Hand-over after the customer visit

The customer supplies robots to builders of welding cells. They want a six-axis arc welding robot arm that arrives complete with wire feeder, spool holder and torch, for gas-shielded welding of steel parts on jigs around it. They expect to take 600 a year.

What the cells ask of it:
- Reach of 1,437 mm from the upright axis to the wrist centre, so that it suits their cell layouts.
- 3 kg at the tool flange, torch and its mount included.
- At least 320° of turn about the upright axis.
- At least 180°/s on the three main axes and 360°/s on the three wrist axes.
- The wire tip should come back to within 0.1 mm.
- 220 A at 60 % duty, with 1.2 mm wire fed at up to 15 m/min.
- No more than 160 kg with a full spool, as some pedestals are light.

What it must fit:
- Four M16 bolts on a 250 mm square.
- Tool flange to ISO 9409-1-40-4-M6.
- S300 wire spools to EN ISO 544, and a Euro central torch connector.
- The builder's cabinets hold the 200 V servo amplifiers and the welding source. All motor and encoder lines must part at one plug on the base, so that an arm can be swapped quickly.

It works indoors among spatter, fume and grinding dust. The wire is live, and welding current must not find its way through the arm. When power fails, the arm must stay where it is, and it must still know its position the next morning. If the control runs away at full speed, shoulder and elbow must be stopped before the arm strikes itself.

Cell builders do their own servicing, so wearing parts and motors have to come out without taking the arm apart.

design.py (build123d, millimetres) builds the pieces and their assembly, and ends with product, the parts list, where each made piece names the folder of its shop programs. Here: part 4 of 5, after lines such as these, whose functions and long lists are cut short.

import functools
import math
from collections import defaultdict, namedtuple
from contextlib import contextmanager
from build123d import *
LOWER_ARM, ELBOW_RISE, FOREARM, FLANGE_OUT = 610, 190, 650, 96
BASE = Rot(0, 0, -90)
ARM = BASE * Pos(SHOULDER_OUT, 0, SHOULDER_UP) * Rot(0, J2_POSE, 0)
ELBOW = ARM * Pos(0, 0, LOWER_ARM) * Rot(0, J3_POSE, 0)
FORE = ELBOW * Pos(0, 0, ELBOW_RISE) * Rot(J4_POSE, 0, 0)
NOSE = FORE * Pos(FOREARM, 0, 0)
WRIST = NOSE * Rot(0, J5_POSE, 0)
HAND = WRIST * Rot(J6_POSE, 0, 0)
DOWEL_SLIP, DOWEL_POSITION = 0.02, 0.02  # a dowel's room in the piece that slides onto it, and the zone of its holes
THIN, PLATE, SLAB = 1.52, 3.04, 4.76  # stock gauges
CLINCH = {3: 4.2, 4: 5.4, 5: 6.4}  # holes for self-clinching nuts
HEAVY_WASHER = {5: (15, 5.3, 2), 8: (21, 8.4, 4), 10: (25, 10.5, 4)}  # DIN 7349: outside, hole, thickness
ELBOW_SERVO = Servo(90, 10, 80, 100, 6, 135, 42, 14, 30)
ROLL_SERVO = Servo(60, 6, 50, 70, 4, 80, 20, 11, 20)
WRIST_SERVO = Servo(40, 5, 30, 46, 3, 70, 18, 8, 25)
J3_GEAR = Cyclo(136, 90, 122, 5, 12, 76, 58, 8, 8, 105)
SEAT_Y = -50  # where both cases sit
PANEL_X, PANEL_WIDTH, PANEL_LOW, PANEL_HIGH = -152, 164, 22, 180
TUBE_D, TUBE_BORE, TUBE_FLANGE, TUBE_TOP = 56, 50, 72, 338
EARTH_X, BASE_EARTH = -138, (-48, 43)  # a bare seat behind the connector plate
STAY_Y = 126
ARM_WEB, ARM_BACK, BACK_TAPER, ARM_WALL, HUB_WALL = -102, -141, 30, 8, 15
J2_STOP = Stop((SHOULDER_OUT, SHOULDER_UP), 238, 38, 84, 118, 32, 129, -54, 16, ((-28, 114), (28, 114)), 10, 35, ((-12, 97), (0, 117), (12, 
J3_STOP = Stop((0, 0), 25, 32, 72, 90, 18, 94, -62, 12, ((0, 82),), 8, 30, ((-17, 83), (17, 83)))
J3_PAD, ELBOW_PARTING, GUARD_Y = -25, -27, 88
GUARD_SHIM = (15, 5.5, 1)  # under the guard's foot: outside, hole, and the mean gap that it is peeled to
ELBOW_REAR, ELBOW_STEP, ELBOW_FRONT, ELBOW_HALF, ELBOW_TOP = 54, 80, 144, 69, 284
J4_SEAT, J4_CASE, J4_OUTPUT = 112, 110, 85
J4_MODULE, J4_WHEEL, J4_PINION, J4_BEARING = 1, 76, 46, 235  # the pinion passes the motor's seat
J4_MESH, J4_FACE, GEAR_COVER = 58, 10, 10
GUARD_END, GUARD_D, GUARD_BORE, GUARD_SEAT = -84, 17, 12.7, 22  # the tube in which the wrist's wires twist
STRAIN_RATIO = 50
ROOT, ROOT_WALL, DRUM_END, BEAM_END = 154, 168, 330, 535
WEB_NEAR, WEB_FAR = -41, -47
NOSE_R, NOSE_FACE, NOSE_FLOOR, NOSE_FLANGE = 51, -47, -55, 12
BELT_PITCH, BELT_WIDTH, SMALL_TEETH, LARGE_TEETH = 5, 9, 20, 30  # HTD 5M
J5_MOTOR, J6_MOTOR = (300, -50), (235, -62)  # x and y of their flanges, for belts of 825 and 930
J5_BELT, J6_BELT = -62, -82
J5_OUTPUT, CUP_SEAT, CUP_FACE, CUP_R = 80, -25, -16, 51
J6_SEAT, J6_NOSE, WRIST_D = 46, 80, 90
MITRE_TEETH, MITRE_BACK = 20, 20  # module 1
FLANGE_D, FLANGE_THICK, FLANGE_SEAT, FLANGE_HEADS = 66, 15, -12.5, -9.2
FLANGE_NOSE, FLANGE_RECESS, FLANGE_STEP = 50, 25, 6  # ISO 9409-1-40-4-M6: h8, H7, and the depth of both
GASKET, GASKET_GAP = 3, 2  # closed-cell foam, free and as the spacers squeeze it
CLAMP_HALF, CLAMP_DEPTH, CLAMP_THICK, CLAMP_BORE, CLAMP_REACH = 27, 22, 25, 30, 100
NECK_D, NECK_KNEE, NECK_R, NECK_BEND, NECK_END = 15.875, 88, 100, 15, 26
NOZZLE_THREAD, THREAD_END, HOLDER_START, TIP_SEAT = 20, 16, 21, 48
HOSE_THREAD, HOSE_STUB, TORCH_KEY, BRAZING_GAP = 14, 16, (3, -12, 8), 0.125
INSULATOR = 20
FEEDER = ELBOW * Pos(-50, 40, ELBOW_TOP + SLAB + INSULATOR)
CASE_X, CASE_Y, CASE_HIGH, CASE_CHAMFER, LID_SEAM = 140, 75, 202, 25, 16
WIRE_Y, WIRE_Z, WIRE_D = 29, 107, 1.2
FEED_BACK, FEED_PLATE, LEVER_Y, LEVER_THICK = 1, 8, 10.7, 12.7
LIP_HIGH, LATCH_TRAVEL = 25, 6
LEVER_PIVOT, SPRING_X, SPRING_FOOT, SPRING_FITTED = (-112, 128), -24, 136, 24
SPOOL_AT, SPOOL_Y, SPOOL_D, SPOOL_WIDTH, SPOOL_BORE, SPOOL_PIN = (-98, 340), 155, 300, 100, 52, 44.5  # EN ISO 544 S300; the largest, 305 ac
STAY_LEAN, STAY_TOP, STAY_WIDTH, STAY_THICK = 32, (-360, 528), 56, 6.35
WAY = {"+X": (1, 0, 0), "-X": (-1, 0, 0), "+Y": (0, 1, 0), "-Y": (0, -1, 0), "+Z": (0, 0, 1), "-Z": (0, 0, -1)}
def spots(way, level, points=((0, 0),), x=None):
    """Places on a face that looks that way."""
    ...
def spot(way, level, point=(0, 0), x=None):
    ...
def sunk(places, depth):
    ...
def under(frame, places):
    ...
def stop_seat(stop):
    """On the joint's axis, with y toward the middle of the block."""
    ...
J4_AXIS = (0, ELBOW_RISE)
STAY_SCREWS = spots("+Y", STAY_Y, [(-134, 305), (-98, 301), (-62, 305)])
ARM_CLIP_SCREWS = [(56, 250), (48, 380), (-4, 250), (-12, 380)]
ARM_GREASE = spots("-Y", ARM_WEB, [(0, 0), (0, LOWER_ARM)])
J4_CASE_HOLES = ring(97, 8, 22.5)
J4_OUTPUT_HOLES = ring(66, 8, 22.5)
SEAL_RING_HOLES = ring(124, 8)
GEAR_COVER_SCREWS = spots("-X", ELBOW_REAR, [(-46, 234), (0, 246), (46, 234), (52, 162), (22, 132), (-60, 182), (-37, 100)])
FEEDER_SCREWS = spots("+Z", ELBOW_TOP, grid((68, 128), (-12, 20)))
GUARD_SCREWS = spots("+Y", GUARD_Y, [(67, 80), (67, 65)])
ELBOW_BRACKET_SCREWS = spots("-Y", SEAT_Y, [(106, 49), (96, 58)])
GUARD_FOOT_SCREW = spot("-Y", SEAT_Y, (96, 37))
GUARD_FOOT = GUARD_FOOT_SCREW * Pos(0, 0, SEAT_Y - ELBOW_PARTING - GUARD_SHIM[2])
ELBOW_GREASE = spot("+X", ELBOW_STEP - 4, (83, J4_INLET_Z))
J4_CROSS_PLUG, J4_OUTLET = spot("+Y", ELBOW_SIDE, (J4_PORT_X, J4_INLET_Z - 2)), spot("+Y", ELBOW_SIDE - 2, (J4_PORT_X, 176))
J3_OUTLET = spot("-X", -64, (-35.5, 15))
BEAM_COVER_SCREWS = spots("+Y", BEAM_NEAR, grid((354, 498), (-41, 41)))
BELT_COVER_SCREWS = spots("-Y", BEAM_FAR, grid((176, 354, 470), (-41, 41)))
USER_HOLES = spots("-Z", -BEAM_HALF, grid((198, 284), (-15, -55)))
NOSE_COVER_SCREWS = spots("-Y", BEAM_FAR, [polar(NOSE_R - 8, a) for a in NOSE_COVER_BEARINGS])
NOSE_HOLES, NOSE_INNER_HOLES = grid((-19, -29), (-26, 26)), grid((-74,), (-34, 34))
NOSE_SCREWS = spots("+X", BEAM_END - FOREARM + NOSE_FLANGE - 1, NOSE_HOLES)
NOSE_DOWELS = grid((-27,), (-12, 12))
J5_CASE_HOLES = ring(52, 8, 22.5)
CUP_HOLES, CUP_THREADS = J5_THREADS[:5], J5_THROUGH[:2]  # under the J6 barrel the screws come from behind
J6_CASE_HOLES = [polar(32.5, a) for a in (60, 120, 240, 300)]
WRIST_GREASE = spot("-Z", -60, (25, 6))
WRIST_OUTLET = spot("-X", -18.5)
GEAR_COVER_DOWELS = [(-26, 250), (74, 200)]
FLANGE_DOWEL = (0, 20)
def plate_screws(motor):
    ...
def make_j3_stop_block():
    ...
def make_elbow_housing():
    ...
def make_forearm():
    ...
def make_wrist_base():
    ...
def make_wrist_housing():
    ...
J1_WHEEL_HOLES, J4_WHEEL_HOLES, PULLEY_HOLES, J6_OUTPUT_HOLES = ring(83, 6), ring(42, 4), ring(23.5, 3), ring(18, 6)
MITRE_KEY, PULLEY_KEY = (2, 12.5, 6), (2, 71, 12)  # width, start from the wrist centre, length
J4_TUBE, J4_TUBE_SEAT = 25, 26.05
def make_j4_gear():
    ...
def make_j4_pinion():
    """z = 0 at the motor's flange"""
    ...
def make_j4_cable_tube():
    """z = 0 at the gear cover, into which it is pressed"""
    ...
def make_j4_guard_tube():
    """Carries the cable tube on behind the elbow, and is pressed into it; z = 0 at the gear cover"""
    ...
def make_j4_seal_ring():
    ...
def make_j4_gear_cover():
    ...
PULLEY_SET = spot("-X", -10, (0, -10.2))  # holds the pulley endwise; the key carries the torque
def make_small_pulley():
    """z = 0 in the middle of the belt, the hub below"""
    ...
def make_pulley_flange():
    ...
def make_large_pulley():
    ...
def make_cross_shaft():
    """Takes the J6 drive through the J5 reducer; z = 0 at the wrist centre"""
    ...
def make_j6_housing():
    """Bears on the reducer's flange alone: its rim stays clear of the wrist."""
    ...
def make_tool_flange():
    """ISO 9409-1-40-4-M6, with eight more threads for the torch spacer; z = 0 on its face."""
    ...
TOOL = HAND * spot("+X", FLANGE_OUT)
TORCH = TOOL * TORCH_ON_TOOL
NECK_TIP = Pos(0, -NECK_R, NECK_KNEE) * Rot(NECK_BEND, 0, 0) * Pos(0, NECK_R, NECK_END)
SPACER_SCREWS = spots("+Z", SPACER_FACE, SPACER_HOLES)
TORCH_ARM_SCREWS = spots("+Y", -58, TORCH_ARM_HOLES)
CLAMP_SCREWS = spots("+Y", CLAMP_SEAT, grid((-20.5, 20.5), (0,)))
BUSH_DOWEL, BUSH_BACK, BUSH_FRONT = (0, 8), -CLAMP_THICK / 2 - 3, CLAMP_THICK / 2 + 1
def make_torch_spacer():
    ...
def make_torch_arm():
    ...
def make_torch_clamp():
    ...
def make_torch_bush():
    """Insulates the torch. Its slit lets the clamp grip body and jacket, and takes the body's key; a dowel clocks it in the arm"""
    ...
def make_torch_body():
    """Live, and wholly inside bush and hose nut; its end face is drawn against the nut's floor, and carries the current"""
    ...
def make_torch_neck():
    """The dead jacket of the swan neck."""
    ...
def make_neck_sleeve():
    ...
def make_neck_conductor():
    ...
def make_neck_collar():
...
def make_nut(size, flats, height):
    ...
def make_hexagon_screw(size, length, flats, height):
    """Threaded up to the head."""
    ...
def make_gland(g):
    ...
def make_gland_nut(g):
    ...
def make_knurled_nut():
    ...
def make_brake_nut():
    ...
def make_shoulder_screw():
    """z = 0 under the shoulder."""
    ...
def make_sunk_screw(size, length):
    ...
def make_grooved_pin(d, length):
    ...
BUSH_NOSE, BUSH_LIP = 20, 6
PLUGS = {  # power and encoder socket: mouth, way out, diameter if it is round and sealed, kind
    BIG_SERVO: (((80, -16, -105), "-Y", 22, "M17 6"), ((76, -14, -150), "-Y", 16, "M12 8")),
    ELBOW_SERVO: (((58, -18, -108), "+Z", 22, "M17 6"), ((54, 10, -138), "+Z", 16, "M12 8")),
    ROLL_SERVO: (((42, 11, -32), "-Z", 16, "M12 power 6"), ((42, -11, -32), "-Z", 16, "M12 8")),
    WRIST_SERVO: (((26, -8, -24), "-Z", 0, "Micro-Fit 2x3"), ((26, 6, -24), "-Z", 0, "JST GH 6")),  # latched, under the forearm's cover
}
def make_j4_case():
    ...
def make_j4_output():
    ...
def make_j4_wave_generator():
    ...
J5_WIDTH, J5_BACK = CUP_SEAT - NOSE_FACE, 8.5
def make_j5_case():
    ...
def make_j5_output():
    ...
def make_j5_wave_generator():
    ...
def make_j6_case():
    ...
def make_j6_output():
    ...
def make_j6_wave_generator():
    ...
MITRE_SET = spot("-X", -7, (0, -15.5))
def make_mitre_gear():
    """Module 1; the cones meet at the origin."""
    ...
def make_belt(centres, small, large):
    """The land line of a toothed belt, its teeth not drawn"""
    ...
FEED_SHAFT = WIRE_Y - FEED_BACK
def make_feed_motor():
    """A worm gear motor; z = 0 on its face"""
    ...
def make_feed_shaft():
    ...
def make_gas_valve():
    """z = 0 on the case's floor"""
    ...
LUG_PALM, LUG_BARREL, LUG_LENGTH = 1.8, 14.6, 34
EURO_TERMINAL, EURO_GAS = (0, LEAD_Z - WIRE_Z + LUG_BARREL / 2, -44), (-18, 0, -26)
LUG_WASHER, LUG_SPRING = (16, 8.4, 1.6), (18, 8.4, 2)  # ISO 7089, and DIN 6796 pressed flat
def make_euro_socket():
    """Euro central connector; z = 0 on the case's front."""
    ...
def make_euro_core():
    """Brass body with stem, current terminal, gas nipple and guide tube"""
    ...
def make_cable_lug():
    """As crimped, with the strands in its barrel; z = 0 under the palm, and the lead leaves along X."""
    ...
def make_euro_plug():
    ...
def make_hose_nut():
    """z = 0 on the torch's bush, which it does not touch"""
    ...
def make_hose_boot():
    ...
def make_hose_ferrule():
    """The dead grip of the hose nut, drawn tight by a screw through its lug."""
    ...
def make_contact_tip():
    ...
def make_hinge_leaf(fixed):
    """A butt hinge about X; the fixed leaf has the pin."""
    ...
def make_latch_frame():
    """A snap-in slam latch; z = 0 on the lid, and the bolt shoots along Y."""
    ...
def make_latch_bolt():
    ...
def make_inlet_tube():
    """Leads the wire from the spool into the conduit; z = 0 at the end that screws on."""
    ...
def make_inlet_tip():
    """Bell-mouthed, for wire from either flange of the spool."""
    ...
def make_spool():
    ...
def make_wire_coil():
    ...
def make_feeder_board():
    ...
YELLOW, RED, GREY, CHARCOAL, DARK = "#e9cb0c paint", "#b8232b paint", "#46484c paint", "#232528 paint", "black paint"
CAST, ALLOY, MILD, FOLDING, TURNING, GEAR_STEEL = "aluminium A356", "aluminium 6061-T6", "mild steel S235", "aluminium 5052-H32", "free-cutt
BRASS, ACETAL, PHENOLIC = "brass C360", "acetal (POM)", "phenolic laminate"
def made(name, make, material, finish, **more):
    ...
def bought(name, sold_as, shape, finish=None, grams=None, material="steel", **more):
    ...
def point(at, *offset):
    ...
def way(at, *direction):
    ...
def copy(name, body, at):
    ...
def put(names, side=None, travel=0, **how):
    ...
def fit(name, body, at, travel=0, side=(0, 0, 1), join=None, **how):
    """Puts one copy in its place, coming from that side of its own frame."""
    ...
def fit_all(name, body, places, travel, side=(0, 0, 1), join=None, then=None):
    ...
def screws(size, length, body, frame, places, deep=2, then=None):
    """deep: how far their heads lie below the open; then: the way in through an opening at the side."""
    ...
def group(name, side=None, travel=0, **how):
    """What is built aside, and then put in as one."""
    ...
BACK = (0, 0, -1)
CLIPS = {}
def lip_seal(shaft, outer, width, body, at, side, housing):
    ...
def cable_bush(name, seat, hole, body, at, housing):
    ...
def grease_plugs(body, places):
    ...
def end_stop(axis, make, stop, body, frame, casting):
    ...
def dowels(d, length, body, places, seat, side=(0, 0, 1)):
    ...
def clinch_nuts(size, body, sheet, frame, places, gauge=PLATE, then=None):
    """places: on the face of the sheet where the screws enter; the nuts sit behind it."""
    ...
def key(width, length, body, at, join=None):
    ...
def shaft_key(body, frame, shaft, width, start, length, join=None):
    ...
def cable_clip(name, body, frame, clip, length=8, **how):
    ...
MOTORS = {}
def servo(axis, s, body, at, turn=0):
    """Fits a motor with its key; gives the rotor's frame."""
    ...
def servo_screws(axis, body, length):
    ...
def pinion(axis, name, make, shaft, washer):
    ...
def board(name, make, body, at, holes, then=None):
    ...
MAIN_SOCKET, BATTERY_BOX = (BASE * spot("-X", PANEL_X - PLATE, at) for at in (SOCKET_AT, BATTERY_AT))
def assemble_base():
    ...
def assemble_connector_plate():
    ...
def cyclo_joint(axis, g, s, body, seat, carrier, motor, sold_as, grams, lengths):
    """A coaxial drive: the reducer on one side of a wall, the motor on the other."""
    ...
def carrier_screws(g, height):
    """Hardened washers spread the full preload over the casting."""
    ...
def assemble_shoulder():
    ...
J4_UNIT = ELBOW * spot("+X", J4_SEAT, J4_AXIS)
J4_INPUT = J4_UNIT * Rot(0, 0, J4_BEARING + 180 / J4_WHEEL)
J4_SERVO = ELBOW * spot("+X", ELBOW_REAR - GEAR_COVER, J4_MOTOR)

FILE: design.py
def assemble_elbow():
    with group("elbow", way(ELBOW, 0, 1, 0), 30):
        housing = fit(made("Elbow housing", make_elbow_housing, CAST, YELLOW), "elbow", ELBOW)
        cyclo_joint("J3", J3_GEAR, ELBOW_SERVO, "elbow", ELBOW * spot("-Y", SEAT_Y), ARM * spot("-Y", SEAT_Y, (0, LOWER_ARM)), ELBOW * spot("-Y", J3_PAD, x="-X"),
                    f"cycloidal reducer size 25N, {J3_GEAR.ratio}:1, 245 N m, with main bearings and seal", (1950, 1750, 100), (20, 30))
        unit = f"hollow strain wave reducer size 25, {STRAIN_RATIO}:1, 39 N m, with crossed roller bearing"
        put([copy(bought("J4 reducer case", unit, make_j4_case, "steel", 650), "elbow", J4_UNIT),
             copy(bought("J4 reducer output", unit, make_j4_output, "steel", 750), "forearm", FORE * spot("+X", J4_SEAT)),
             copy(bought("J4 wave generator", unit, make_j4_wave_generator, "steel", 600), "J4 input", J4_INPUT)], way(J4_UNIT), 90)
        screws(4, 35, "elbow", J4_UNIT, spots("+Z", 26, J4_CASE_HOLES))
        wheel = J4_INPUT * spot("-Z", J4_MESH + J4_FACE - J4_SEAT)
        fit(made("J4 gear", make_j4_gear, GEAR_STEEL, "steel"), "J4 input", wheel, 20)
        screws(3, 12, "J4 input", wheel, spots("+Z", J4_FACE - 3.5, J4_WHEEL_HOLES))
        front = ELBOW * spot("+X", ELBOW_FRONT, J4_AXIS)
        with group("J4 seal", way(front), 20):
            lip_seal(J4_OUTPUT, 100, 6, "elbow", front * spot("-Z", 5), (0, 0, 1), fit(made("J4 seal ring", make_j4_seal_ring, ALLOY, YELLOW), "elbow", front))
        screws(4, 12, "elbow", front, spots("+Z", 3.5, SEAL_RING_HOLES))
        dowels(5, 12, "elbow", under(ELBOW, spots("-X", ELBOW_REAR + 6, GEAR_COVER_DOWELS)), housing)
        back = ELBOW * spot("+X", ELBOW_REAR - GEAR_COVER, J4_AXIS)
        with group("J4 gear cover", way(back, *BACK), 120):
            cover = fit(made("J4 gear cover", make_j4_gear_cover, ALLOY, YELLOW), "elbow", ELBOW)
            inner = fit(made("J4 cable tube", make_j4_cable_tube, TURNING, "blackened steel"), "elbow", back, 125, BACK, (cover, "press"))
            guard = fit(made("J4 guard tube", make_j4_guard_tube, MILD, "blackened steel"), "elbow", back, 20, BACK, (inner, "press"))
            cable_bush("Guard bush", GUARD_BORE, WRIST_BUNDLE, "elbow", ELBOW * spot("-X", GUARD_END, J4_AXIS), guard)
        *plain, lowest = sunk(GEAR_COVER_SCREWS, -GEAR_COVER)
        screws(5, 20, "elbow", ELBOW, plain)
        cable_clip("trunk", "elbow", ELBOW, Clip(lowest * Rot(0, 0, 90), TRUNK), 20)
        with group("J4 motor", way(J4_SERVO, *BACK), 40):
            pinion("J4", "J4 pinion", make_j4_pinion, servo("J4", ROLL_SERVO, "elbow", J4_SERVO, J4_BEARING - 180), (16, 4.3, 2))
        servo_screws("J4", "elbow", 14)
        for port in (ELBOW_GREASE, J4_OUTLET, J3_OUTLET):
            grease_plugs("elbow", [ELBOW * port])
        set_screw(8, 8, "elbow", ELBOW * J4_CROSS_PLUG)  # shuts the cross drilling, with thread sealant
        end_stop("J3", make_j3_stop_block, J3_STOP, "elbow", ELBOW, housing)
        cable_clip("cover", "elbow", ELBOW, Clip(spot("-X", ELBOW_REAR - GEAR_COVER, COVER_CLIP_SCREW, "-Y"), WRIST_BUNDLE), 10)
        with group("elbow bracket", way(ELBOW, 0, -1, 0), 40):
            bracket = fit(made("Elbow bracket", make_elbow_bracket, MILD, DARK), "elbow", ELBOW)
            for clip in (TAB_CLIP, TAB_WELD_CLIP):
                clinch_nuts(5, "elbow", bracket, ELBOW, [clip.at])
            cable_clip("tab", "elbow", ELBOW, TAB_CLIP)
            cable_clip("weld tab", "elbow", ELBOW, TAB_WELD_CLIP)
        screws(5, 12, "elbow", ELBOW, sunk(ELBOW_BRACKET_SCREWS, -PLATE))
        with group("elbow guard", way(ELBOW, 0, 1, 0), 120):
            clinch_nuts(5, "elbow", fit(made("Elbow guard", make_elbow_guard, MILD, YELLOW), "elbow", ELBOW), ELBOW, [GUARD_FOOT])
        screws(5, 12, "elbow", ELBOW, sunk(GUARD_SCREWS, -PLATE))
        # The guard seats on its lug; the gap that this leaves under its foot, 0.5 to 1.5, is gauged and shimmed
        shim = bought("Guard shim", "laminated shim washer {1:g}x{0}x1.5, peeled to the gap in layers of 0.05".format(*GUARD_SHIM), (make_washer, *GUARD_SHIM), "steel", 1.2, "stainless steel 304")
        fit(shim, "elbow", ELBOW * GUARD_FOOT, 60, (1, 0, 0))
        screws(5, 35, "elbow", ELBOW, sunk([GUARD_FOOT_SCREW], -PLATE))
    carrier_screws(J3_GEAR, LOWER_ARM)
    grease_plugs("lower arm", under(ARM, ARM_GREASE))
    for name, at, size in zip(("arm low", "arm high", "weld low", "weld high"), spots("-Y", ARM_BACK, ARM_CLIP_SCREWS, "-X"), (TRUNK, TRUNK, WELD_BUNDLE, WELD_BUNDLE)):
        cable_clip(name, "lower arm", ARM, Clip(at * Rot(0, 0, 180 * (size == WELD_BUNDLE)), size), 10)


# ---------------------------------------------------------------- forearm and wrist
J5_UNIT, J6_UNIT, CROSS_SHAFT = NOSE * spot("+Y", NOSE_FACE), WRIST * spot("+X", J6_SEAT), WRIST * spot("-Y", 0, x="-X")


def set_screw(size, length, body, at, deep=1, then=None):
    fit_all(bought(f"Set screw M{size}x{length}", f"ISO4026 M{size}x{length}", (make_set_screw, size, length)), body, [at], length + deep, then=then)


def bearing(size, rings, at, outer, inner):
    """Ordered as 2RS, sealed on both sides; outer, inner: the body of each ring."""
    hole, race_d, outside, width = rings
    put([copy(bought(f"Bearing {size} outer ring", f"BEARING {size}", (make_washer, outside, race_d + 0.06, width)), outer, at),
         copy(bought(f"Bearing {size} inner ring", f"BEARING {size}", (make_washer, race_d, hole, width)), inner, at)], way(at), 40)


def small_pulley(body, at, side):
    with group(f"{body} pulley", way(at, *side), 25):
        pulley = fit(made("Small pulley", make_small_pulley, ALLOY, "aluminium"), body, at)
        fit(made("Pulley flange", make_pulley_flange, ALLOY, "aluminium"), body, at, 5, join=(pulley, "press"))
    set_screw(4, 6, body, at * PULLEY_SET, 10, [way(at, *(40 * v for v in side))])


def assemble_wrist():
    mitre = bought("Mitre gear", f"hardened mitre gear, module 1, {MITRE_TEETH} teeth, bore 8 with keyway", make_mitre_gear, "steel", 12)
    with group("wrist", way(NOSE, 0, 1, 0), 60):
        fit(made("Wrist housing", make_wrist_housing, CAST, YELLOW), "wrist", WRIST)
        gear = WRIST * spot("+Y", 0, x="-X")
        fit(mitre, "cross shaft", gear, path=[way(WRIST, 0, 12, 0), way(WRIST, 60, 0, 0)])
        with group("cross shaft", way(CROSS_SHAFT), 40):
            fit(made("Cross shaft", make_cross_shaft, "steel C45", "steel"), "cross shaft", CROSS_SHAFT)
            bearing(688, (8, 10.6, 16, 5), CROSS_SHAFT * spot("-Z", -CUP_SEAT), "wrist", "cross shaft")
            shaft_key("cross shaft", CROSS_SHAFT, 8, *MITRE_KEY)
        set_screw(3, 3, "cross shaft", gear * MITRE_SET, J6_SEAT)
        with group("J6 reducer", way(J6_UNIT), 45):
            unit = f"strain wave reducer size 14 with input shaft, {STRAIN_RATIO}:1, 5.4 N m, with crossed roller bearing and seal"
            put([copy(bought("J6 reducer case", unit, make_j6_case, "steel", 330), "wrist", J6_UNIT),
                 copy(bought("J6 reducer output", unit, make_j6_output, "steel", 130), "hand", HAND * spot("+X", J6_SEAT)),
                 copy(bought("J6 wave generator", unit, make_j6_wave_generator, "steel", 40), "J6 input", J6_UNIT * Rot(0, 0, 180))])
            shaft_key("J6 input", WRIST * spot("+X", 0, x="-Y"), 8, *MITRE_KEY)
            fit(mitre, "J6 input", WRIST * spot("-X", 0, x="-Y"), 20)
            set_screw(3, 3, "J6 input", WRIST * spot("-X", 0, x="-Y") * MITRE_SET)
        fit(made("J6 housing", make_j6_housing, ALLOY, "#17181a anodised"), "wrist", WRIST * spot("+X", 0), 45)
        screws(4, 35, "wrist", WRIST, spots("+X", J6_NOSE - 8, J6_CASE_HOLES))
        with group("tool flange", way(TOOL), 10):  # the dowel is pressed on the bench, so that the J6 bearing is spared the force
            flange = fit(made("Tool flange", make_tool_flange, "steel C45", "blackened steel"), "hand", TOOL)
            dowels(6, 10, "hand", [TOOL * Pos(*FLANGE_DOWEL, -FLANGE_STEP)], flange)
        screws(3, 10, "hand", TOOL, spots("+Z", FLANGE_HEADS, J6_OUTPUT_HOLES), 10)
        unit = f"hollow strain wave reducer size 17, {STRAIN_RATIO}:1, 16 N m, with crossed roller bearing and seal"
        put([copy(bought("J5 reducer case", unit, make_j5_case, "steel", 300), "forearm", J5_UNIT),
             copy(bought("J5 reducer output", unit, make_j5_output, "steel", 250), "wrist", WRIST * spot("+Y", NOSE_FACE)),
             copy(bought("J5 wave generator", unit, make_j5_wave_generator, "steel", 120), "J5 input", J5_UNIT)], way(J5_UNIT, *BACK), 70)
        screws(4, 12, "wrist", WRIST, spots("+Y", CUP_FACE - 3, CUP_HOLES))
        screws(4, 20, "wrist", WRIST, spots("-Y", NOSE_FACE + J5_BACK, CUP_THREADS))
        bearing(688, (8, 10.6, 16, 5), CROSS_SHAFT * Pos(0, 0, 54), "J5 input", "cross shaft")
        for port in (WRIST_GREASE, WRIST_OUTLET):
            grease_plugs("wrist", [WRIST * port])
    screws(3, 10, "forearm", NOSE, spots("-Y", NOSE_FLOOR + 3.5, J5_CASE_HOLES))
    pulley = NOSE * spot("-Y", J5_BELT)
    spring = bought("Preload washer", "curved spring washer for a 16 mm bearing, 20 N", (make_curved_washer, 15.8, 12, 0.25, 1.2), "steel", 0.2, "spring steel", flexible=True)
    fit(spring, "J5 input", pulley * Pos(0, 0, -3), 40)
    fit(made("Large pulley", make_large_pulley, ALLOY, "aluminium"), "J5 input", pulley, 40)
    screws(3, 10, "J5 input", pulley, spots("+Z", 1.5, PULLEY_HOLES))
    shaft_key("cross shaft", CROSS_SHAFT, 8, *PULLEY_KEY)
    small_pulley("cross shaft", CROSS_SHAFT * Pos(0, 0, -J6_BELT), (0, 0, 1))


def sealed_cover(name, make_cover, make_gasket, frame, places, travel):
    """The gasket is self-adhesive, and its holes hold the spacers."""
    with group(f"{name} cover with gasket", way(places[0]), travel):
        cover = fit(made(f"{name} cover", make_cover, "aluminium 5052-H32", YELLOW), "forearm", frame)
        fit(made(f"{name} gasket", make_gasket, "foam", "black rubber"), "forearm", frame, join=(cover, "glue"), path=[way(places[0], 0, 0, -travel)])
        fit_all(bought("Cover spacer", "spacer ring {1:g}x{0}x{2}".format(*COVER_SPACER), (make_washer, *COVER_SPACER), "zinc steel", 0.6), "forearm", places, 8, BACK)
    screws(4, 12, "forearm", Pos(), sunk(places, -GASKET_GAP - PLATE))


def assemble_forearm():
    with group("forearm", way(FORE, 1, 0, 0), 20):
        forearm = fit(made("Forearm", make_forearm, CAST, YELLOW), "forearm", FORE)
        lip_seal(J4_TUBE, 35, 6, "forearm", FORE * spot("-X", ROOT + 8), (0, 0, 1), forearm)
        cable_bush("Cable bush", 20, WRIST_BUNDLE, "forearm", FORE * spot("+X", ROOT_WALL), forearm)
        for at in under(FORE, sunk(USER_HOLES, 1)):
            set_screw(6, 5, "forearm", at)  # shuts the thread until it is used, with sealant
    # No cutter reaches the root's cored face, so hardened washers spread the full preload over it; each goes in on its screw
    washer = bought("Heavy washer M5", "hardened washer DIN 7349 for M5", (make_washer, *HEAVY_WASHER[5]), "blackened steel", 2.4)
    for k, hole in enumerate(J4_OUTPUT_HOLES, 1):
        seat = FORE * spot("+X", ROOT_WALL, hole)
        with group(f"root screw {k}", path=[way(seat, 0, 0, 20), way(FORE, DRUM_END - ROOT, 0, -math.copysign(6, hole[1])), way(FORE, 0, 110, 0)]):
            screws(5, 20, "forearm", seat, [Pos(0, 0, HEAVY_WASHER[5][2])])
            fit(washer, "forearm", seat, 25, BACK)
    dowels(5, 12, "forearm", under(FORE, spots("+X", BEAM_END - 6, NOSE_DOWELS)), forearm)
    fit(made("Wrist base", make_wrist_base, CAST, YELLOW), "forearm", NOSE, 15, (1, 0, 0))
    screws(5, 25, "forearm", NOSE, NOSE_SCREWS)
    screws(5, 25, "forearm", FORE, spots("-X", BEAM_END - 14, NOSE_INNER_HOLES), then=[way(FORE, 0, -40, 0)])
    assemble_wrist()
    for axis, (x, y), up, level, out, teeth in (("J5", J5_MOTOR, "-Z", J5_BELT, "+Y", LARGE_TEETH), ("J6", J6_MOTOR, "+Z", J6_BELT, "-Y", SMALL_TEETH)):
        plate = FORE * spot("-Y", y, (x, 0))
        with group(f"{axis} motor", way(plate), 135):
            servo(axis, WRIST_SERVO, "forearm", FORE * spot("-Y", y, (x, 0), up))
            fit(made("Motor plate", make_motor_plate, MILD, "zinc steel"), "forearm", plate, 30)
            servo_screws(axis, "forearm", 8)
            small_pulley(f"{axis} rotor", FORE * spot(out, level, (x, 0), up), BACK if out == "+Y" else (0, 0, 1))
        screws(4, 10, "forearm", FORE, sunk(plate_screws((x, y)), -PLATE))
        length = round(2 * (FOREARM - x) + (SMALL_TEETH + teeth) * BELT_PITCH / 2)
        belt = bought(f"{axis} belt", f"toothed belt HTD {length}-5M-{BELT_WIDTH}", (make_belt, FOREARM - x, SMALL_TEETH, teeth), "black rubber", length // 28, "rubber CR")
        fit(belt, "forearm", FORE * spot("-Y", level, (x, 0)), in_place="wound")  # endless, and slid on with the motor plate loose, that of J6 with its wrist pulley
    sealed_cover("Belt", make_belt_cover, make_belt_gasket, NOSE, under(FORE, BELT_COVER_SCREWS) + under(NOSE, NOSE_COVER_SCREWS), 10)
    sealed_cover("Forearm", make_forearm_cover, make_forearm_gasket, FORE, under(FORE, BEAM_COVER_SCREWS), 75)


# ---------------------------------------------------------------- welding gear
HOSE_END = TORCH * spot("-Z", -CLAMP_THICK / 2 - 3)
FEED_MOTOR, EURO = FEEDER * spot("+Y", FEED_BACK, ROLL_AT), FEEDER * spot("+X", CASE_X, (WIRE_Y, WIRE_Z))
FEEDER_GUIDE, VALVE = FEEDER * spot("-X", -CASE_X, (WIRE_Y, WIRE_Z)), FEEDER * Pos(*VALVE_AT, THIN)
SPRING_SEAT, LATCH = FEEDER * Pos(*SPRING_AT, SPRING_FOOT + CUP_BASE), FEEDER * spot("+Y", CASE_Y, LATCH_AT)
OVER_THE_LIP = [way(FEEDER, 0, 0, LIP_HIGH + 5), way(FEEDER, 0, 2 * CASE_Y, 0)]
INLET, TAIL = BASE * STAY_GUIDE * Pos(0, 0, 6), BASE * STAY_GUIDE * spot("-Z", -STAY_THICK - 6)
LUG = EURO * spot("-Y", EURO_TERMINAL[1], EURO_TERMINAL[::2], "-Z")

def assemble_torch():
    fit(made("Torch spacer", make_torch_spacer, ALLOY, "aluminium"), "hand", TOOL, 15)
    fit_all(bought("Spacer screw", "ISO10642 M4x20", (make_sunk_screw, 4, 20), "blackened steel"), "hand", under(TOOL, SPACER_SCREWS), 22)
    fit(made("Torch arm", make_torch_arm, ALLOY, "aluminium"), "hand", TORCH, 30, (0, 1, 0))
    screws(6, 55, "hand", TORCH, TORCH_ARM_SCREWS)
    tip = TORCH * NECK_TIP
    dowels(4, 10, "hand", [TORCH * spot("+Y", -CLAMP_BORE / 2 - 7, BUSH_DOWEL)], "Torch arm-1")
    with group("torch", way(TORCH, 0, 1, 0), 25):
        # The three layers are slid together straight, and then bent as one; the joins are silver brazed by torch
        core = fit(made("Neck conductor", make_neck_conductor, "copper", "copper", set=True), "hand", TORCH)
        sleeve = fit(bought("Neck sleeve", "braided silica-glass sleeving 9.5 x 1.6, 1000 C", make_neck_sleeve, "white plastic", 10, "glass"), "hand", TORCH, along=core)
        jacket = fit(made("Torch neck", make_torch_neck, "brass C260", "brass", set=True), "hand", TORCH, along=sleeve)
        fit(made("Neck collar", make_neck_collar, BRASS, "brass"), "hand", TORCH, 40, BACK, (jacket, "solder"))
        fit(made("Nozzle seat", make_nozzle_seat, BRASS, "brass"), "hand", tip, 42, join=(jacket, "solder"))
        fit(bought("Nozzle insulator", "ceramic insulating bush for a MIG torch, alumina", make_nozzle_insulator, "white plastic", 8, "ceramic"), "hand", tip, 30)
        fit(made("Tip holder", make_tip_holder, BRASS, "brass"), "hand", tip, 15, join=(core, "solder"))
        body = fit(made("Torch body", make_torch_body, BRASS, "brass"), "hand", TORCH, 15, BACK, (core, "solder"))
        shaft_key("hand", TORCH, NECK_D, *TORCH_KEY, (body, "solder"))
        bush = fit(made("Torch bush", make_torch_bush, PHENOLIC, "white plastic"), "hand", TORCH, 50, BACK, (jacket, "clamp"))
        cable_end = "torch cable end 350 A with insulated union nut and boot"
        put([copy(bought("Hose nut", cable_end, make_hose_nut, "brass", 110, "brass"), "hand", HOSE_END),
             copy(bought("Hose boot", cable_end, make_hose_boot, "black rubber", 190, "rubber"), "hand", HOSE_END),
             copy(bought("Hose ferrule", cable_end, make_hose_ferrule, "chrome", 28, "brass"), "hand", HOSE_END)], way(HOSE_END), 20)
        fit(bought("Contact tip", f"contact tip M6 for {WIRE_D} mm wire", make_contact_tip, "copper", 10, "copper"), "hand", tip * Pos(0, 0, TIP_SEAT), 10)
        fit(made("Gas nozzle", make_gas_nozzle, "copper", "copper"), "hand", tip, 75)
    fit(made("Torch clamp", make_torch_clamp, ALLOY, "aluminium"), "hand", TORCH, 25, (0, 1, 0), (bush, "clamp"))
    screws(5, 25, "hand", TORCH, CLAMP_SCREWS)


def assemble_feed_mechanism():
    with group("feed mechanism", way(FEEDER, 0, 1, 0), 150):
        plate = fit(made("Feed plate", make_feed_plate, PHENOLIC, "brown plastic"), "elbow", FEEDER)
        fit(made("Guide post", make_guide_post, BRASS, "brass"), "elbow", FEEDER * spot("+Y", FEED_FACE, POST_AT), 12, join=(plate, "press"))
        fit(made("Cleat saddle", make_cleat_saddle, PHENOLIC, "brown plastic"), "elbow", FEEDER, 10, (0, 1, 0))
        fit_all(bought("Cleat screw", "ISO4017 M5x50", (make_hexagon_screw, 5, 50, 8, 3.5), "zinc steel"), "elbow", under(FEEDER, spots("-Y", FEED_BACK, CLEAT_HOLES, "+Z")), 52)
        unit = "DC worm gear motor 24 V 4 A, 200 rpm, 3 N m, with tachogenerator"
        put([copy(bought("Feed motor", unit, make_feed_motor, DARK, 1900), "elbow", FEED_MOTOR), copy(bought("Feed motor shaft", unit, make_feed_shaft, "steel", 180), "drive roll", FEED_MOTOR)], way(FEED_MOTOR, *BACK), 40)
        screws(5, 16, "elbow", FEEDER, spots("+Y", FEED_FACE, [(ROLL_AT[0] + u, ROLL_AT[1] + v) for u, v in FEED_MOTOR_HOLES]))
        roll = FEED_MOTOR * Pos(0, 0, FEED_SHAFT)
        key(3, 8, "drive roll", roll * Pos(3.2, 0, -4.5))
        fit(made("Drive roll", make_drive_roll, GEAR_STEEL, "steel"), "drive roll", roll, 15)
        fit("End washer M4", "drive roll", roll * Pos(0, 0, 5), 5)
        screws(4, 10, "drive roll", roll, spots("+Z", 7))
        pivot = FEEDER * spot("+Y", FEED_FACE, LEVER_PIVOT)
        fit(made("Lever bush", make_lever_bush, BRASS, "brass"), "elbow", pivot, 10)
        fit(bought("Wave washer", "DIN137 M10", (make_washer, 20, 10.5, 0.5)), "elbow", pivot * Pos(0, 0, BUSH_COLLAR), 20)  # keeps the lever up while a roll is changed
        with group("pressure lever", way(pivot), 25):
            idler = FEEDER * spot("+Y", WIRE_Y - 4.5, PRESSURE_AT)
            fit(made("Pressure lever", make_pressure_lever, ALLOY, "aluminium"), "pressure lever", FEEDER)
            fit(made("Roll axle", make_roll_axle, TURNING, "steel"), "pressure lever", FEEDER * spot("+Y", LEVER_Y + LEVER_THICK, PRESSURE_AT), 12)
            bearing(6200, (10, 16.4, 30, 9), idler, "pressure roll", "pressure lever")
            fit(bought("Roll washer", "shaft end washer 6.4x15x2", (make_washer, 15, 6.4, 2), "steel", 2), "pressure lever", idler * Pos(0, 0, 9), 5)
            screws(6, 20, "pressure lever", idler, spots("+Z", 11))
        fit(bought("Washer M5", "large washer ISO 7093 5.3x15x1.2", (make_washer, 15, 5.3, 1.2), "zinc steel", 1.5), "elbow", pivot * Pos(0, 0, BUSH_LENGTH), 5)
        screws(5, 30, "elbow", pivot, spots("+Z", BUSH_LENGTH + 1.2))
        fit(bought("Nut M5", "ISO4032 M5", (make_nut, 5, 8, 4.7)), "elbow", FEEDER * spot("-Y", FEED_BACK, LEVER_PIVOT), 12)
        fit(made("Tension rod", make_tension_rod, TURNING, "blackened steel"), "tensioner", FEEDER * Pos(*SPRING_AT, ROD_PIVOT[1]), 35, (1, 0, 0))
        fit(bought("Shoulder screw", "shoulder screw ISO 7379 6x16, M5", make_shoulder_screw, "blackened steel", 7), "elbow", FEEDER * spot("+Y", FEED_FACE, ROD_PIVOT), 30)
        fit(made("Spring cup", make_spring_cup, BRASS, "brass"), "spring cup", SPRING_SEAT * Pos(0, 0, -CUP_BASE), 45)
        fit(made("Pressure spring", make_pressure_spring, "spring steel", "steel"), "tensioner", SPRING_SEAT, 40)
        fit(bought("Tension nut", "DIN466 M5", make_knurled_nut, "zinc steel"), "tensioner", SPRING_SEAT * Pos(0, 0, SPRING_FITTED - NUT_COLLAR), 22)
        dowels(5, 20, "elbow", under(FEEDER, spots("+Y", FEED_BACK, STOP_PINS)), plate)
    screws(5, 16, "elbow", FEEDER, spots("+Y", FEED_FACE, FEED_PLATE_HOLES))


def assemble_feeder_case():
    case = fit(made("Feeder case", make_feeder_case, FOLDING, CHARCOAL), "elbow", FEEDER)
    for x, inward in ((THIN - CASE_X, "+X"), (CASE_X - THIN, "-X")):
        for corner in (spot("+Y", THIN - CASE_Y, (x, WIRE_Z), inward), spot("-Z", CASE_HIGH - THIN, (x, LID_SEAM - 33), inward)):
            fit(made("Case angle", make_case_angle, FOLDING, CHARCOAL), "elbow", FEEDER * corner, join=(case, "weld"), path=[way(FEEDER * corner, 2, 0, 2), way(FEEDER, 0, 150, 0)])  # spot welds
    fit(made("Socket doubler", make_socket_doubler, FOLDING, CHARCOAL), "elbow", FEEDER, 140, (0, 1, 0), (case, "weld"))
    clinch_nuts(3, "elbow", case, FEEDER, hinge_screws(-1), THIN)
    clinch_nuts(4, "elbow", case, FEEDER, spots("+X", CASE_X, [FRONT_SCREW]), THIN, OVER_THE_LIP)
    screws(4, 8, "elbow", FEEDER, spots("+X", CASE_X, [FRONT_SCREW]))  # takes the clip of a sensor cable
    fit_all(bought("Standoff", "STANDOFF M3x10", (make_washer, CLINCH[3], 3, 10)), "elbow", under(FEEDER, STANDOFFS), 12, BACK, (case, "press"))
    fit_all(bought("Insulator", f"stand-off insulator {INSULATOR} mm with brass inserts M6", make_insulator, "black plastic", 24, "bakelite"), "elbow", under(FEEDER, spots("+Z", -INSULATOR, FEEDER_FEET)), 10, BACK)
    screws(6, 8, "elbow", FEEDER, spots("+Z", THIN, FEEDER_FEET), then=OVER_THE_LIP)
    for name, g in GLANDS.items():
        at = FEEDER * spot("-X", -CASE_X, INLETS[name])
        gland = fit(bought(f"Cable gland M{g.size}", f"cable gland M{g.size}x1.5", (make_gland, g), "black plastic", g.size // 2, "PA6"), "elbow", at, 12)
        fit_all(bought(f"Gland nut M{g.size}", f"lock nut M{g.size}x1.5", (make_gland_nut, g), "black plastic", 2, "PA6"), "elbow", [at * spot("-Z", -THIN)], 12, then=OVER_THE_LIP)
        CLIPS[name] = {"by": gland, "at": point(at, 0, 0, 8), "along": way(at)}


def assemble_feeder():
    fit(made("Feeder bracket", make_feeder_bracket, MILD, DARK), "elbow", ELBOW, 20)
    screws(8, 20, "elbow", ELBOW, sunk(FEEDER_SCREWS, -SLAB))
    with group("feeder", way(FEEDER), 30):
        assemble_feeder_case()
        board("Feeder board", make_feeder_board, "elbow", FEEDER * FEEDER_BOARD, FEEDER_BOARD_HOLES, OVER_THE_LIP)
        fit(bought("Gas valve", "solenoid gas valve 24 V 4 W", make_gas_valve, "black plastic", 130, "brass"), "elbow", VALVE, path=[way(VALVE, 10, 0, 0), way(VALVE, 0, 0, 50), way(VALVE, 0, 150, 0)])
        screws(4, 8, "elbow", VALVE, spots("-Z", -THIN, VALVE_HOLES))
        with group("partition", path=OVER_THE_LIP):
            partition = fit(made("Feeder partition", make_feeder_partition, MILD, "zinc steel"), "elbow", FEEDER)
            clinch_nuts(4, "elbow", partition, FEEDER, spots("-Z", THIN, PARTITION_HOLES))
            clinch_nuts(5, "elbow", partition, FEEDER, spots("+Y", FEED_BACK, FEED_PLATE_HOLES))
        screws(4, 8, "elbow", FEEDER, spots("-Z", 0, PARTITION_HOLES))
        assemble_feed_mechanism()
        unit = "Euro central socket 500 A with guide tube"
        put([copy(bought("Euro socket", unit, make_euro_socket, "black plastic", 80, "PA6-GF30"), "elbow", EURO), copy(bought("Euro socket core", unit, make_euro_core, "brass", 380, "brass"), "elbow", EURO)], way(EURO), 200)
        screws(3, 16, "elbow", EURO, spots("+Z", 6, EURO_HOLES))
        fit_all(bought("Nut M3", "ISO4032 M3", (make_nut, 3, 5.5, 2.4)), "elbow", under(EURO, spots("-Z", -THIN - PLATE, EURO_HOLES)), 8, then=[way(FEEDER, 0, 90, 0)])
        fit_all(bought("Cable lug", "crimp cable lug DIN 46234 8-70", make_cable_lug, "tin", 17, "copper"), "elbow", [LUG], 14, then=[way(FEEDER, 0, 70, 0)])
        with group("lug screw", path=[way(LUG, 0, 0, 18), way(FEEDER, 0, 70, 0)]):
            seat = LUG * Pos(0, 0, LUG_PALM + LUG_WASHER[2])
            screws(8, 16, "elbow", seat, [Pos(0, 0, LUG_SPRING[2])])
            fit(bought("Conical washer M8", "conical spring washer DIN 6796 for M8", (make_washer, *LUG_SPRING), "zinc steel", 3, "spring steel"), "elbow", seat, 20, BACK)
            fit(bought("Washer M8", "ISO7089 M8", (make_washer, *LUG_WASHER)), "elbow", LUG * Pos(0, 0, LUG_PALM), 20, BACK)
        cap = fit(made("Cleat cap", make_cleat_cap, PHENOLIC, "brown plastic"), "elbow", FEEDER, 50, (0, 1, 0))  # its nuts are tightened last, with the lead in place
        CLIPS["cleat"] = {"by": cap, "at": point(FEEDER, sum(CLEAT_X) / 2, WIRE_Y, LEAD_Z), "along": way(FEEDER, 1, 0, 0)}
        studs = under(FEEDER, spots("+Y", WIRE_Y + CLEAT_CAP, CLEAT_HOLES))
        fit_all(bought("Cleat washer", "ISO7089 M5", (make_washer, 10, 5.3, 1)), "elbow", studs, 40)
        fit_all("Nut M5", "elbow", sunk(studs, -1), 40)
        fit(bought("Euro plug", "Euro central plug of the torch cable, with union nut and sleeve", make_euro_plug, "black plastic", 320, "PA6-GF30"), "elbow", EURO, 20)
        fit(bought("Nut M12", "ISO4035 M12x1", (make_nut, 12, 18, 6)), "elbow", FEEDER_GUIDE * spot("-Z", -THIN), path=[way(FEEDER_GUIDE, *BACK), way(BASE, 0, 70, 0)])
        fit(made("Wire guide", make_wire_guide, ACETAL, "black plastic"), "elbow", FEEDER_GUIDE, 60)
        with group("lid", path=OVER_THE_LIP):
            unit = "snap-in slam latch 30 x 46 with sprung bolt"
            frame, bolt = (copy(bought(name, unit, make, "black plastic", 4, "PA6"), body, LATCH) for name, make, body in (("Latch frame", make_latch_frame, "lid"), ("Latch bolt", make_latch_bolt, "latch bolt")))
            put([frame, bolt])
            lid = fit(made("Feeder lid", make_feeder_lid, FOLDING, RED), "lid", FEEDER, 15, (0, -1, 0), (frame, "snap"), aside={bolt: way(LATCH, 0, -LATCH_TRAVEL, 0)})
            clinch_nuts(3, "lid", lid, FEEDER, hinge_screws(1), THIN)
        for x in HINGE_X:
            hinge = FEEDER * Pos(x, LID_SEAM, HINGE_Z)
            put([copy(bought(f"Hinge {body} leaf", "butt hinge 40 x 34, countersunk", (make_hinge_leaf, body == "case"), finish, 9), owner, hinge) for body, owner, finish in (("case", "elbow", DARK), ("lid", "lid", RED))], way(hinge), 10)
            for body in ("elbow", "lid"):
                fit_all(bought("Hinge screw", "ISO10642 M3x6", (make_sunk_screw, 3, 6), "blackened steel"), body, under(hinge, spots("+Z", 0, [p for p in LEAF_HOLES if (p[1] > 0) == (body == "lid")])), 8)
    screws(6, 12, "elbow", FEEDER, spots("-Z", -INSULATOR - SLAB, FEEDER_FEET))


def assemble_spool():
    at = BASE * SPOOL
    with group("spool stay", way(at), 30):
        fit(made("Spool stay", make_spool_stay, "structural steel S355", DARK), "turret", BASE)
        fit(made("Spool axle", make_spool_axle, TURNING, "blackened steel"), "turret", at, 10)
        screws(10, 20, "turret", BASE, spots("-Y", STAY_Y, [SPOOL_AT]))
        with group("wire inlet", way(INLET), 30):
            fit(made("Wire inlet", make_wire_inlet, ACETAL, "black plastic"), "turret", INLET)
            fit("Nut M12", "turret", BASE * STAY_GUIDE, 30, BACK)
        fit("Nut M12", "turret", BASE * STAY_GUIDE * spot("-Z", -STAY_THICK), 20)
        unit = "inlet tube M12x1 with brass tip, for a wire conduit"
        put([copy(bought("Inlet tube", unit, make_inlet_tube, "black plastic", 18, "PA6"), "turret", TAIL), copy(bought("Inlet tip", unit, make_inlet_tip, "brass", 7, "brass"), "turret", TAIL)], way(TAIL), 12)
    screws(8, 20, "turret", BASE, sunk(STAY_SCREWS, -STAY_THICK))
    fit(bought("Friction washer", "friction washer 20.5x36x2", (make_washer, 36, 20.5, 2), "brown plastic", 3, PHENOLIC), "turret", at * Pos(0, 0, -HUB_FLANGE - 2), 130)
    hub = fit(made("Spool hub", make_spool_hub, ACETAL, "black plastic"), "spool", at, 130)
    fit(bought("Driving pin", "grooved pin ISO 8741 8x16", (make_grooved_pin, 8, 16), "steel", 6), "spool", at * Pos(SPOOL_PIN, 0, -HUB_FLANGE), 16, join=(hub, "press"))
    fit(bought("Thrust washer", "plain washer 21x37x3", (make_washer, 37, 21, 3), "zinc steel", 17), "turret", at * Pos(0, 0, HUB_STEP), 55)
    fit(made("Brake spring", make_brake_spring, "spring steel", "steel"), "turret", at * Pos(0, 0, BRAKE_SEAT), 55)
    fit(made("Spring guide", make_spring_guide, TURNING, "blackened steel"), "turret", at * Pos(0, 0, BRAKE_SEAT + BRAKE_FITTED), 55)
    fit(bought("Brake nut", "ISO7040 M10", make_brake_nut), "turret", at * Pos(0, 0, BRAKE_SEAT + BRAKE_FITTED + 3), 22)
    unit = f"spool S300 of copper-coated welding wire {WIRE_D} mm, part used"
    put([copy(bought("Spool", unit, make_spool, "#26272b plastic", 750, "PS"), "spool", at), copy(bought("Wire coil", unit, make_wire_coil, "copper", 7000), "spool", at)], way(at), 125)
    fit(made("Hub nut", make_hub_nut, ACETAL, "black plastic"), "spool", at * Pos(0, 0, SPOOL_WIDTH - 10), 30)


assemble_base()
assemble_shoulder()
assemble_elbow()
assemble_forearm()
assemble_connector_plate()
assemble_torch()
assemble_feeder()
assemble_spool()


# ================================================================ wiring
# Controller and welding source stand in cabinets of their own, with the fuses; the stop button there cuts the amplifiers and drops all brakes.
# Motors:   200 V from six servo amplifiers, over the main socket and the arm harness: J1, J2 6.5 A, J3 3.2 A, J4 1.6 A, J5, J6 0.9 A
# Brakes:   24 V from the controller's brake output, 0.3 to 0.8 A, a pair in each motor's plug
# Earth:    from the main socket to each motor, and to a locked stud each in the base casting and the connector plate, on seats masked from the paint
# Encoders: 5 V 0.6 A from the controller and 6 V from the backup cells, shared out on the encoder board; a screened data pair each, earthed by the board's screws
# Twist:    the wires lie loose, unsleeved and greased along J1 for 350 mm, and between the two bushes of J4 for 280 mm; they are clamped with the joints at zero:
#           515 and 680 degrees a metre, where a screened pair bears 690, and the single wires more
# Feeder:   24 V from the welding source, 4 A to the feed motor and 0.2 A to the gas valve, over control cable and feeder board; the tacho reports the wire speed back
# Arc:      from the welding source over the 70 mm2 lead, Euro socket and torch cable: 250 A at 60 % duty, which heats as 194 A without end
def terminal(on, by, frame, place, out, row=None, **more):
    return {"on": on, "by": by, "at": point(frame, *place), "out": way(frame, *WAY[out]), **({"row": way(frame, *WAY[row])} if row else {}), **more}


def breakout(frame, place, along):
    return {"at": point(frame, *place), "along": way(frame, *along)}


def via(frame, *places):
    return [point(frame, *p) for p in places]


def run(*steps, cover="sleeve"):
    return {"via": list(steps), **({"cover": cover} if cover else {})}


def pin_field(count, rows, first):
    return {str(k + 1): point(MAIN_SOCKET, first + 4 * (k // rows), 6 * (k % rows - (rows - 1) / 2), -10) for k in range(count)}


def arm_harness():
    ends = {"power": terminal("Main socket-1", "spring", MAIN_SOCKET, (-20, 0, -10), "-Z", pins=pin_field(38, 4, -38)),  # crimp contacts that snap into the insert
            "earth": terminal(CLIPS["earth"], "ring M6", BASE, (PANEL_X, *EARTH_AT), "-Y", "+X"),
            "base earth": terminal(CLIPS["base earth"], "ring M6", BASE, (EARTH_X, *BASE_EARTH), "+Y", "-X")}
    wires, cables = [["PE", f"power.{pin}", f"{end}.1", "AWG16 PTFE green-yellow"] for pin, end in ((37, "earth"), (38, "base earth"))], []
    for n, (size, amps, brake) in enumerate([(18, 6.5, 0.8), (18, 6.5, 0.8), (20, 3.2, 0.5), (22, 1.6, 0.3), (22, 0.9, 0.3), (22, 0.9, 0.3)], 1):
        s, at, (stator, _, encoder) = MOTORS[f"J{n}"]
        (power, power_out, _, power_plug), (signal, signal_out, sealed, signal_plug) = PLUGS[s]
        more = {"fitted_in_place": True, "keyed": f"coding and sleeve J{n}"}
        ends[f"M{n}"] = terminal(stator, power_plug, at, power, power_out, "+X", **more)
        ends[f"E{n}"] = terminal(encoder if signal[2] < -s.length else stator, signal_plug, at, signal, signal_out, "+X" if sealed else "+Y", **more)
        ends[f"B{n}"] = {"board": "Encoder board-1", "ref": f"J{n}", **more}
        cores = [(f"{phase}{n}", f"AWG{size} PTFE flex {colour}", amps) for phase, colour in zip("UVW", ("red", "white", "black"))]
        brake_size = 22 if s is ROLL_SERVO else 24  # the contacts of an M12 power plug take no thinner wire
        cores += [("PE", f"AWG{size} PTFE flex green-yellow"), (f"BRAKE{n}", f"AWG{brake_size} PTFE flex brown", brake), (f"BRAKE{n}_RETURN", f"AWG{brake_size} PTFE flex blue", brake)]
        wires += [[net, f"power.{6 * (n - 1) + pin}", f"M{n}.{pin}", *rest] for pin, (net, *rest) in enumerate(cores, 1)]
        wires += [[net, f"B{n}.{pin}", f"E{n}.{pin}", "AWG26 PTFE flex " + colour, 0.1] for pin, (net, colour) in enumerate((("+5V", "red"), ("GND", "black"), ("VBAT", "orange")), 1)]
        pair = ((f"SD{n}P", "white"), (f"SD{n}N", "blue"), ("SHIELD", "screen"))
        cables.append({"kind": "1x2x0.08 screened robot cable", "d": 2.6, "from": f"B{n}", "to": f"E{n}", "cores": [[net, str(pin), str(pin), colour, 0.05] for pin, (net, colour) in enumerate(pair, 4)]})
    holds = {name: CLIPS[name] for name in ("base", "shelf", "arm low", "arm high", "tab", "trunk", "cover")}
    holds.update(foot=breakout(BASE, (-58, 2, 38), (1, 0, 0.2)), fan=breakout(BASE, (-92, 58, 42), (0, 0.3, 1)), turret=breakout(BASE, (0, -20, 482), (0, -1, 0.5)),
                 elbow=breakout(ELBOW, (30, -14, 82), (-0.5, 0.8, -0.35)), guard=CLIPS["Guard bush"], bush=CLIPS["Cable bush"])
    last = {"after": CLIPS["hood"]["by"]}
    holds["hood"] = {**CLIPS["hood"], **last}
    holds["J1 tie"] = {"tie": "Cable hood-1", **breakout(BASE, (-66, -46, 474), (-1, 0, 0)), **last}
    holds["J2 tie"] = {"tie": "Cable hanger-1", **breakout(BASE, (39, 12.5, 450), (0, 0, -1)), **last}
    holds["J1 mouth"] = breakout(BASE, (0, 0, TUBE_TOP - 20), (0, 0, 1))
    runs = [run("power", 170, *via(BASE, (-105, -24, 135), (-92, -22, 75)), "foot", cover="ties"),
            run("foot", 120, *via(BASE, (-120, 4, 40)), "earth", cover=None),
            run("foot", 110, *via(BASE, (-110, 0, 42), (-134, -12, 43)), "base earth", cover=None),
            run("foot", 85, *via(BASE, (-88, 24, 24)), "fan", cover="ties"),
            *(run("fan", length, f"B{n}", cover=None) for n, length in enumerate((56, 75, 48, 75, 56, 75), 1)),
            run("foot", 60, "base", cover="ties"),
            run("base", 280, *via(BASE, (0, 0, 130), (0, 0, 200)), "J1 mouth", cover=None),
            run("J1 mouth", 127, "hood", cover="conduit 20"),
            run("hood", 45, "turret", 165, *via(BASE, (0, -48, 478), (0, -63, 445), (0, -62, 400)), "shelf"),
            run("turret", 80, *via(BASE, (-22, -40, 484)), "J1 tie", 170, *via(BASE, (-125, -54, 452), (-175, -58, 440)), "M1"),
            run("J1 tie", 150, *via(BASE, (-120, -46, 482), (-165, -42, 485)), "E1"),
            run("turret", 130, *via(BASE, (18, -40, 492), (39, -24, 492), (39, 4, 480)), "J2 tie", 140, *via(BASE, (44, 36, 395), (52, 76, 373)), "M2"),
            run("J2 tie", 180, *via(BASE, (44, 50, 402), (55, 118, 380)), "E2"),
            run("shelf", 520, *via(BASE, (5, -160, 345), (20, -215, 440), (70, -185, 560)), "arm low", 131, "arm high"),
            run("arm high", 460, *via(ELBOW, (25, -175, -60), (70, -200, 25), (135, -130, 62)), "tab", 105, *via(ELBOW, (92, -57, 76), (58, -60, 83)), "trunk", 25, "elbow"),
            run("elbow", 160, *via(ELBOW, (-10, 2, 68), (-52, 2, 58), (-60, 4, 26)), "M3"),
            run("elbow", 245, *via(ELBOW, (-10, 8, 68), (-75, 8, 55), (-78, 25, 0)), "E3"),
            run("elbow", 175, *via(ELBOW, (-10, 0, 78), (-56, 0, 88), (-62, 4, 115)), "M4"),
            run("elbow", 195, *via(ELBOW, (-10, -4, 78), (-62, -6, 92), (-66, 2, 135)), "E4"),
            run("elbow", 180, *via(ELBOW, (22, 30, 66), (32, 62, 110)), "cover"),
            run("cover", 305, *via(ELBOW, (20, 58, 228), (-30, 15, 240), (-90, -26, 228), (-126, -22, 204)), "guard"),
            run("guard", ROOT_WALL - GUARD_END + 2 * BUSH_NOSE - BUSH_LIP + 1, "bush", cover=None),
            run("bush", 155, *via(FORE, (216, 14, -28), (280, 14, -30)), "M5", cover="ties"),
            run("bush", 175, *via(FORE, (222, 22, -28), (286, 20, -30)), "E5", cover=None),
            run("bush", 100, *via(FORE, (220, 8, 28)), "M6", cover="ties"),
            run("bush", 120, *via(FORE, (222, 18, 30)), "E6", cover=None)]
    return {"name": "Arm", "after": "Wrist base-1", "ends": ends, "holds": holds, "runs": runs, "wires": wires, "cables": cables}


def base_harnesses():
    nets = ["+5V", "GND", *(f"SD{n}{side}" for n in range(1, 7) for side in "PN"), "SHIELD"]
    return [{"name": "Encoder link", "after": "Battery box-1",
             "ends": {"socket": terminal("Main socket-1", "spring", MAIN_SOCKET, (26, 0, -10), "-Z", pins=pin_field(15, 3, 18)), "board": {"board": "Encoder board-1", "ref": "J7"}},  # crimp contacts
             "runs": [run("socket", 90, *via(BASE, (-105, 52, 145)), "board", cover="twisted")],
             "wires": [[net, f"socket.{pin}", f"board.{pin}", "AWG26 PTFE " + colour, 0.6 if pin < 3 else 0.05] for pin, (net, colour) in enumerate(zip(nets, ["red", "black"] + ["white", "blue"] * 6 + ["grey"]), 1)]},
            {"name": "Battery lead", "after": "Battery box-1",
             "ends": {"box": terminal("Battery box-1", "lead", BATTERY_BOX, (0, 0, -44), "-Z", "+X", pitch=4), "board": {"board": "Encoder board-1", "ref": "J8"}},
             "runs": [run("box", 160, *via(BASE, (-100, -8, 56), (-112, 22, 46), (-128, 52, 76)), "board", cover="twisted")],
             "wires": [["BAT", "box.1", "board.1", "AWG24 red", 0.01], ["GND", "box.2", "board.2", "AWG24 black", 0.01]]}]


def welding_harnesses():
    hose = {"kind": "red PU hose", "d": 8}
    source = lambda y: {"by": "open", "at": point(BASE, -470, y - 30, 14), "out": way(BASE, 1, 0, 0)}  # the leads go on over the floor to the source, which stands still
    port = INLETS["gas"][1] - THIN
    holds = {name: CLIPS[name] for name in ("deck", "weld low", "weld high", "weld tab", "cleat", *GLANDS)}
    holds.update(floor=breakout(BASE, (-350, -40, 14), (1, 0, 0)), rear=breakout(ELBOW, (-200, 10, 122), (-1, 0, 0.3)))
    supply = {"name": "Welding supply", "after": "@feeder",
              "ends": {"source": source(10), "panel": source(-10), "bottle": source(-30), "board": {"board": "Feeder board-1", "ref": "J1", "fitted_in_place": True},
                       "stud": terminal("Euro socket core-1", "ring M8", LUG, (LUG_LENGTH, 0, LUG_BARREL / 2), "+X", "+Z", drawn="Cable lug-1", fitted_in_place=True), "valve": terminal("Gas valve-1", "fitting", VALVE, (-26, 0, port), "-X")},
              "holds": holds,
              "runs": [*(run(end, 123, "floor", cover=None) for end in ("source", "panel", "bottle")),
                       # The slack that lets J1 turn lies on the floor, or hangs beside the robot's pedestal
                       run("floor", 1000, *via(BASE, (-250, -100, 14), (-200, -320, 14), (-320, -320, 30), (-310, -150, 120), (-240, -50, 300)), "deck", cover="ties"),
                       run("deck", 610, *via(BASE, (-20, -175, 330), (-20, -258, 440), (35, -205, 570)), "weld low", 131, "weld high", cover="ties"),
                       run("weld high", 530, *via(ELBOW, (20, -190, -60), (95, -240, 54)), "weld tab", 400, *via(ELBOW, (108, -25, 95), (90, 12, 95), (50, 21, 95), (-60, 26, 108)), "rear", cover="ties"),
                       run("rear", 390, *via(ELBOW, (-316, 50, 228), (-280, 76, 322)), "weld", 195, *via(FEEDER, (-80, 38, 38), (-20, 31, 74)), "cleat", 28, "stud", cover=None),
                       run("rear", 350, *via(ELBOW, (-300, 18, 228), (-265, 20, 322)), "control", 185, *via(FEEDER, (-60, -22, 42), (-15, -14, 62)), "board", cover=None),
                       run("rear", 345, *via(ELBOW, (-300, -6, 228), (-262, -12, 322)), "valve", cover=None)],
              "wires": [["WELD", "source.1", "stud.1", "70 mm2 silicone black", 194]],  # gland and clips also take rubber welding cable H01N2-E, which is 1.5 thicker
              "cables": [{"kind": "5x1.0 robot cable", "d": 7.7, "from": "panel", "to": "board",
                          "cores": [["MOTOR", "1", "1", "black", 4], ["+24V", "2", "2", "red", 4.2], ["GAS", "3", "3", "blue", 0.2], ["TACHO_P", "4", "4", "white", 0.01], ["TACHO_N", "5", "5", "brown", 0.01]]},
                         {**hose, "from": "bottle", "to": "valve"}]}
    lead = lambda name, ref, end, points, wires: {"name": name, "after": "Euro plug-1", "ends": {"board": {"board": "Feeder board-1", "ref": ref}, "unit": end}, "runs": [run("board", *points, "unit", cover="twisted")],
                                                  "wires": [[net, f"board.{pin}", f"unit.{pin}", *rest] for pin, (net, *rest) in enumerate(wires, 1)]}
    return [supply,
            lead("Feed motor lead", "J2", terminal("Feed motor-1", "lead", FEED_MOTOR, (163, 6, -33), "+Y", "+X", pitch=4), (125, *via(FEEDER, (30, -35, 55), (80, -34, 58))),
                 [("MOTOR", "AWG18 black", 4), ("+24V", "AWG18 red", 4), ("TACHO_P", "AWG22 white", 0.01), ("TACHO_N", "AWG22 brown", 0.01)]),
            lead("Gas valve lead", "J3", terminal("Gas valve-1", "lead", VALVE, (12, 0, 45), "+X", "+Y", pitch=4), (165, *via(FEEDER, (15, -44, 48), (-60, -52, 48))), [("+24V", "AWG22 red", 0.2), ("GAS", "AWG22 blue", 0.2)]),
            {"name": "Gas link", "after": "Euro plug-1",
             "ends": {"valve": terminal("Gas valve-1", "fitting", VALVE, (26, 0, port), "+X"), "socket": terminal("Euro socket core-1", "fitting", EURO, EURO_GAS, "-X")},
             "runs": [run("valve", 310, *via(FEEDER, (60, -56, 32), (112, -52, 70)), "socket", cover=None)], "cables": [{**hose, "from": "valve", "to": "socket"}]}]


HARNESSES = [arm_harness(), *base_harnesses(), *welding_harnesses()]


# ================================================================ tolerances
def dowelled(face, dowels):
    """Dowel holes are reamed in one clamping, and measured from the joint's face and its dowels."""
    holes = [point(at, 0, 0, -2) for at in dowels]
    return {"datums": [point(face), *holes], "features": [{"at": at, "size": "H7", "position": DOWEL_POSITION} for at in holes]}


FLANGE_JOINT, FLANGE_SPIGOT, FLANGE_PIN = [0, (FLANGE_D + FLANGE_NOSE) / 4, -FLANGE_STEP], [FLANGE_NOSE / 2, 0, -FLANGE_STEP / 2], [*FLANGE_DOWEL, -2]

STOP_JOINT, GEAR_COVER_JOINT, NOSE_JOINT = Pos(0, J2_STOP.inner + 20), Pos(ELBOW_REAR, 0, ELBOW_TOP - 15), Pos(BEAM_END, WEB_NEAR, 0)
TOLERANCES = {
    "Turret": dowelled(stop_seat(J2_STOP) * STOP_JOINT, under(stop_seat(J2_STOP), spots("+Z", 0, J2_STOP.dowels))),
    "J2 stop block": dowelled(STOP_JOINT, spots("-Z", 0, J2_STOP.dowels)),
    "Elbow housing": dowelled(GEAR_COVER_JOINT, spots("-X", ELBOW_REAR, GEAR_COVER_DOWELS)),
    "J4 gear cover": dowelled(GEAR_COVER_JOINT, spots("+X", ELBOW_REAR, GEAR_COVER_DOWELS)),
    "Forearm": dowelled(NOSE_JOINT, spots("+X", BEAM_END, NOSE_DOWELS)),
    "Wrist base": dowelled(Pos(-FOREARM, 0, 0) * NOSE_JOINT, spots("-X", BEAM_END - FOREARM, NOSE_DOWELS)),
    "Tool flange": {"datums": [FLANGE_JOINT, FLANGE_SPIGOT, FLANGE_PIN],  # the spigot is drawn at the middle of ISO 9409's h8
                    "features": [{"at": FLANGE_SPIGOT, "size": "js8"}, {"at": FLANGE_PIN, "size": "H7", "position": DOWEL_POSITION}]},
    "Torch spacer": {"datums": [FLANGE_JOINT, FLANGE_SPIGOT], "features": [{"at": FLANGE_SPIGOT, "size": "H7"}]},
}


# ================================================================ motion
def hinge(name, on, moves, at, travel=None, pose=0, **more):
    return {"name": name, "type": "hinge", "on": on, "moves": moves, "at": point(at), "axis": way(at), **({"range": [v - pose for v in travel]} if travel else {}), **more}


def couple(follows, drive, ratio, *between, **more):
    return {"follows": follows, "drive": drive, **({"ratio": ratio} if ratio else {}), "between": list(between), **more}


def stop(joint, at, *between):
    return {"joint": joint, "at": at, "between": list(between)}
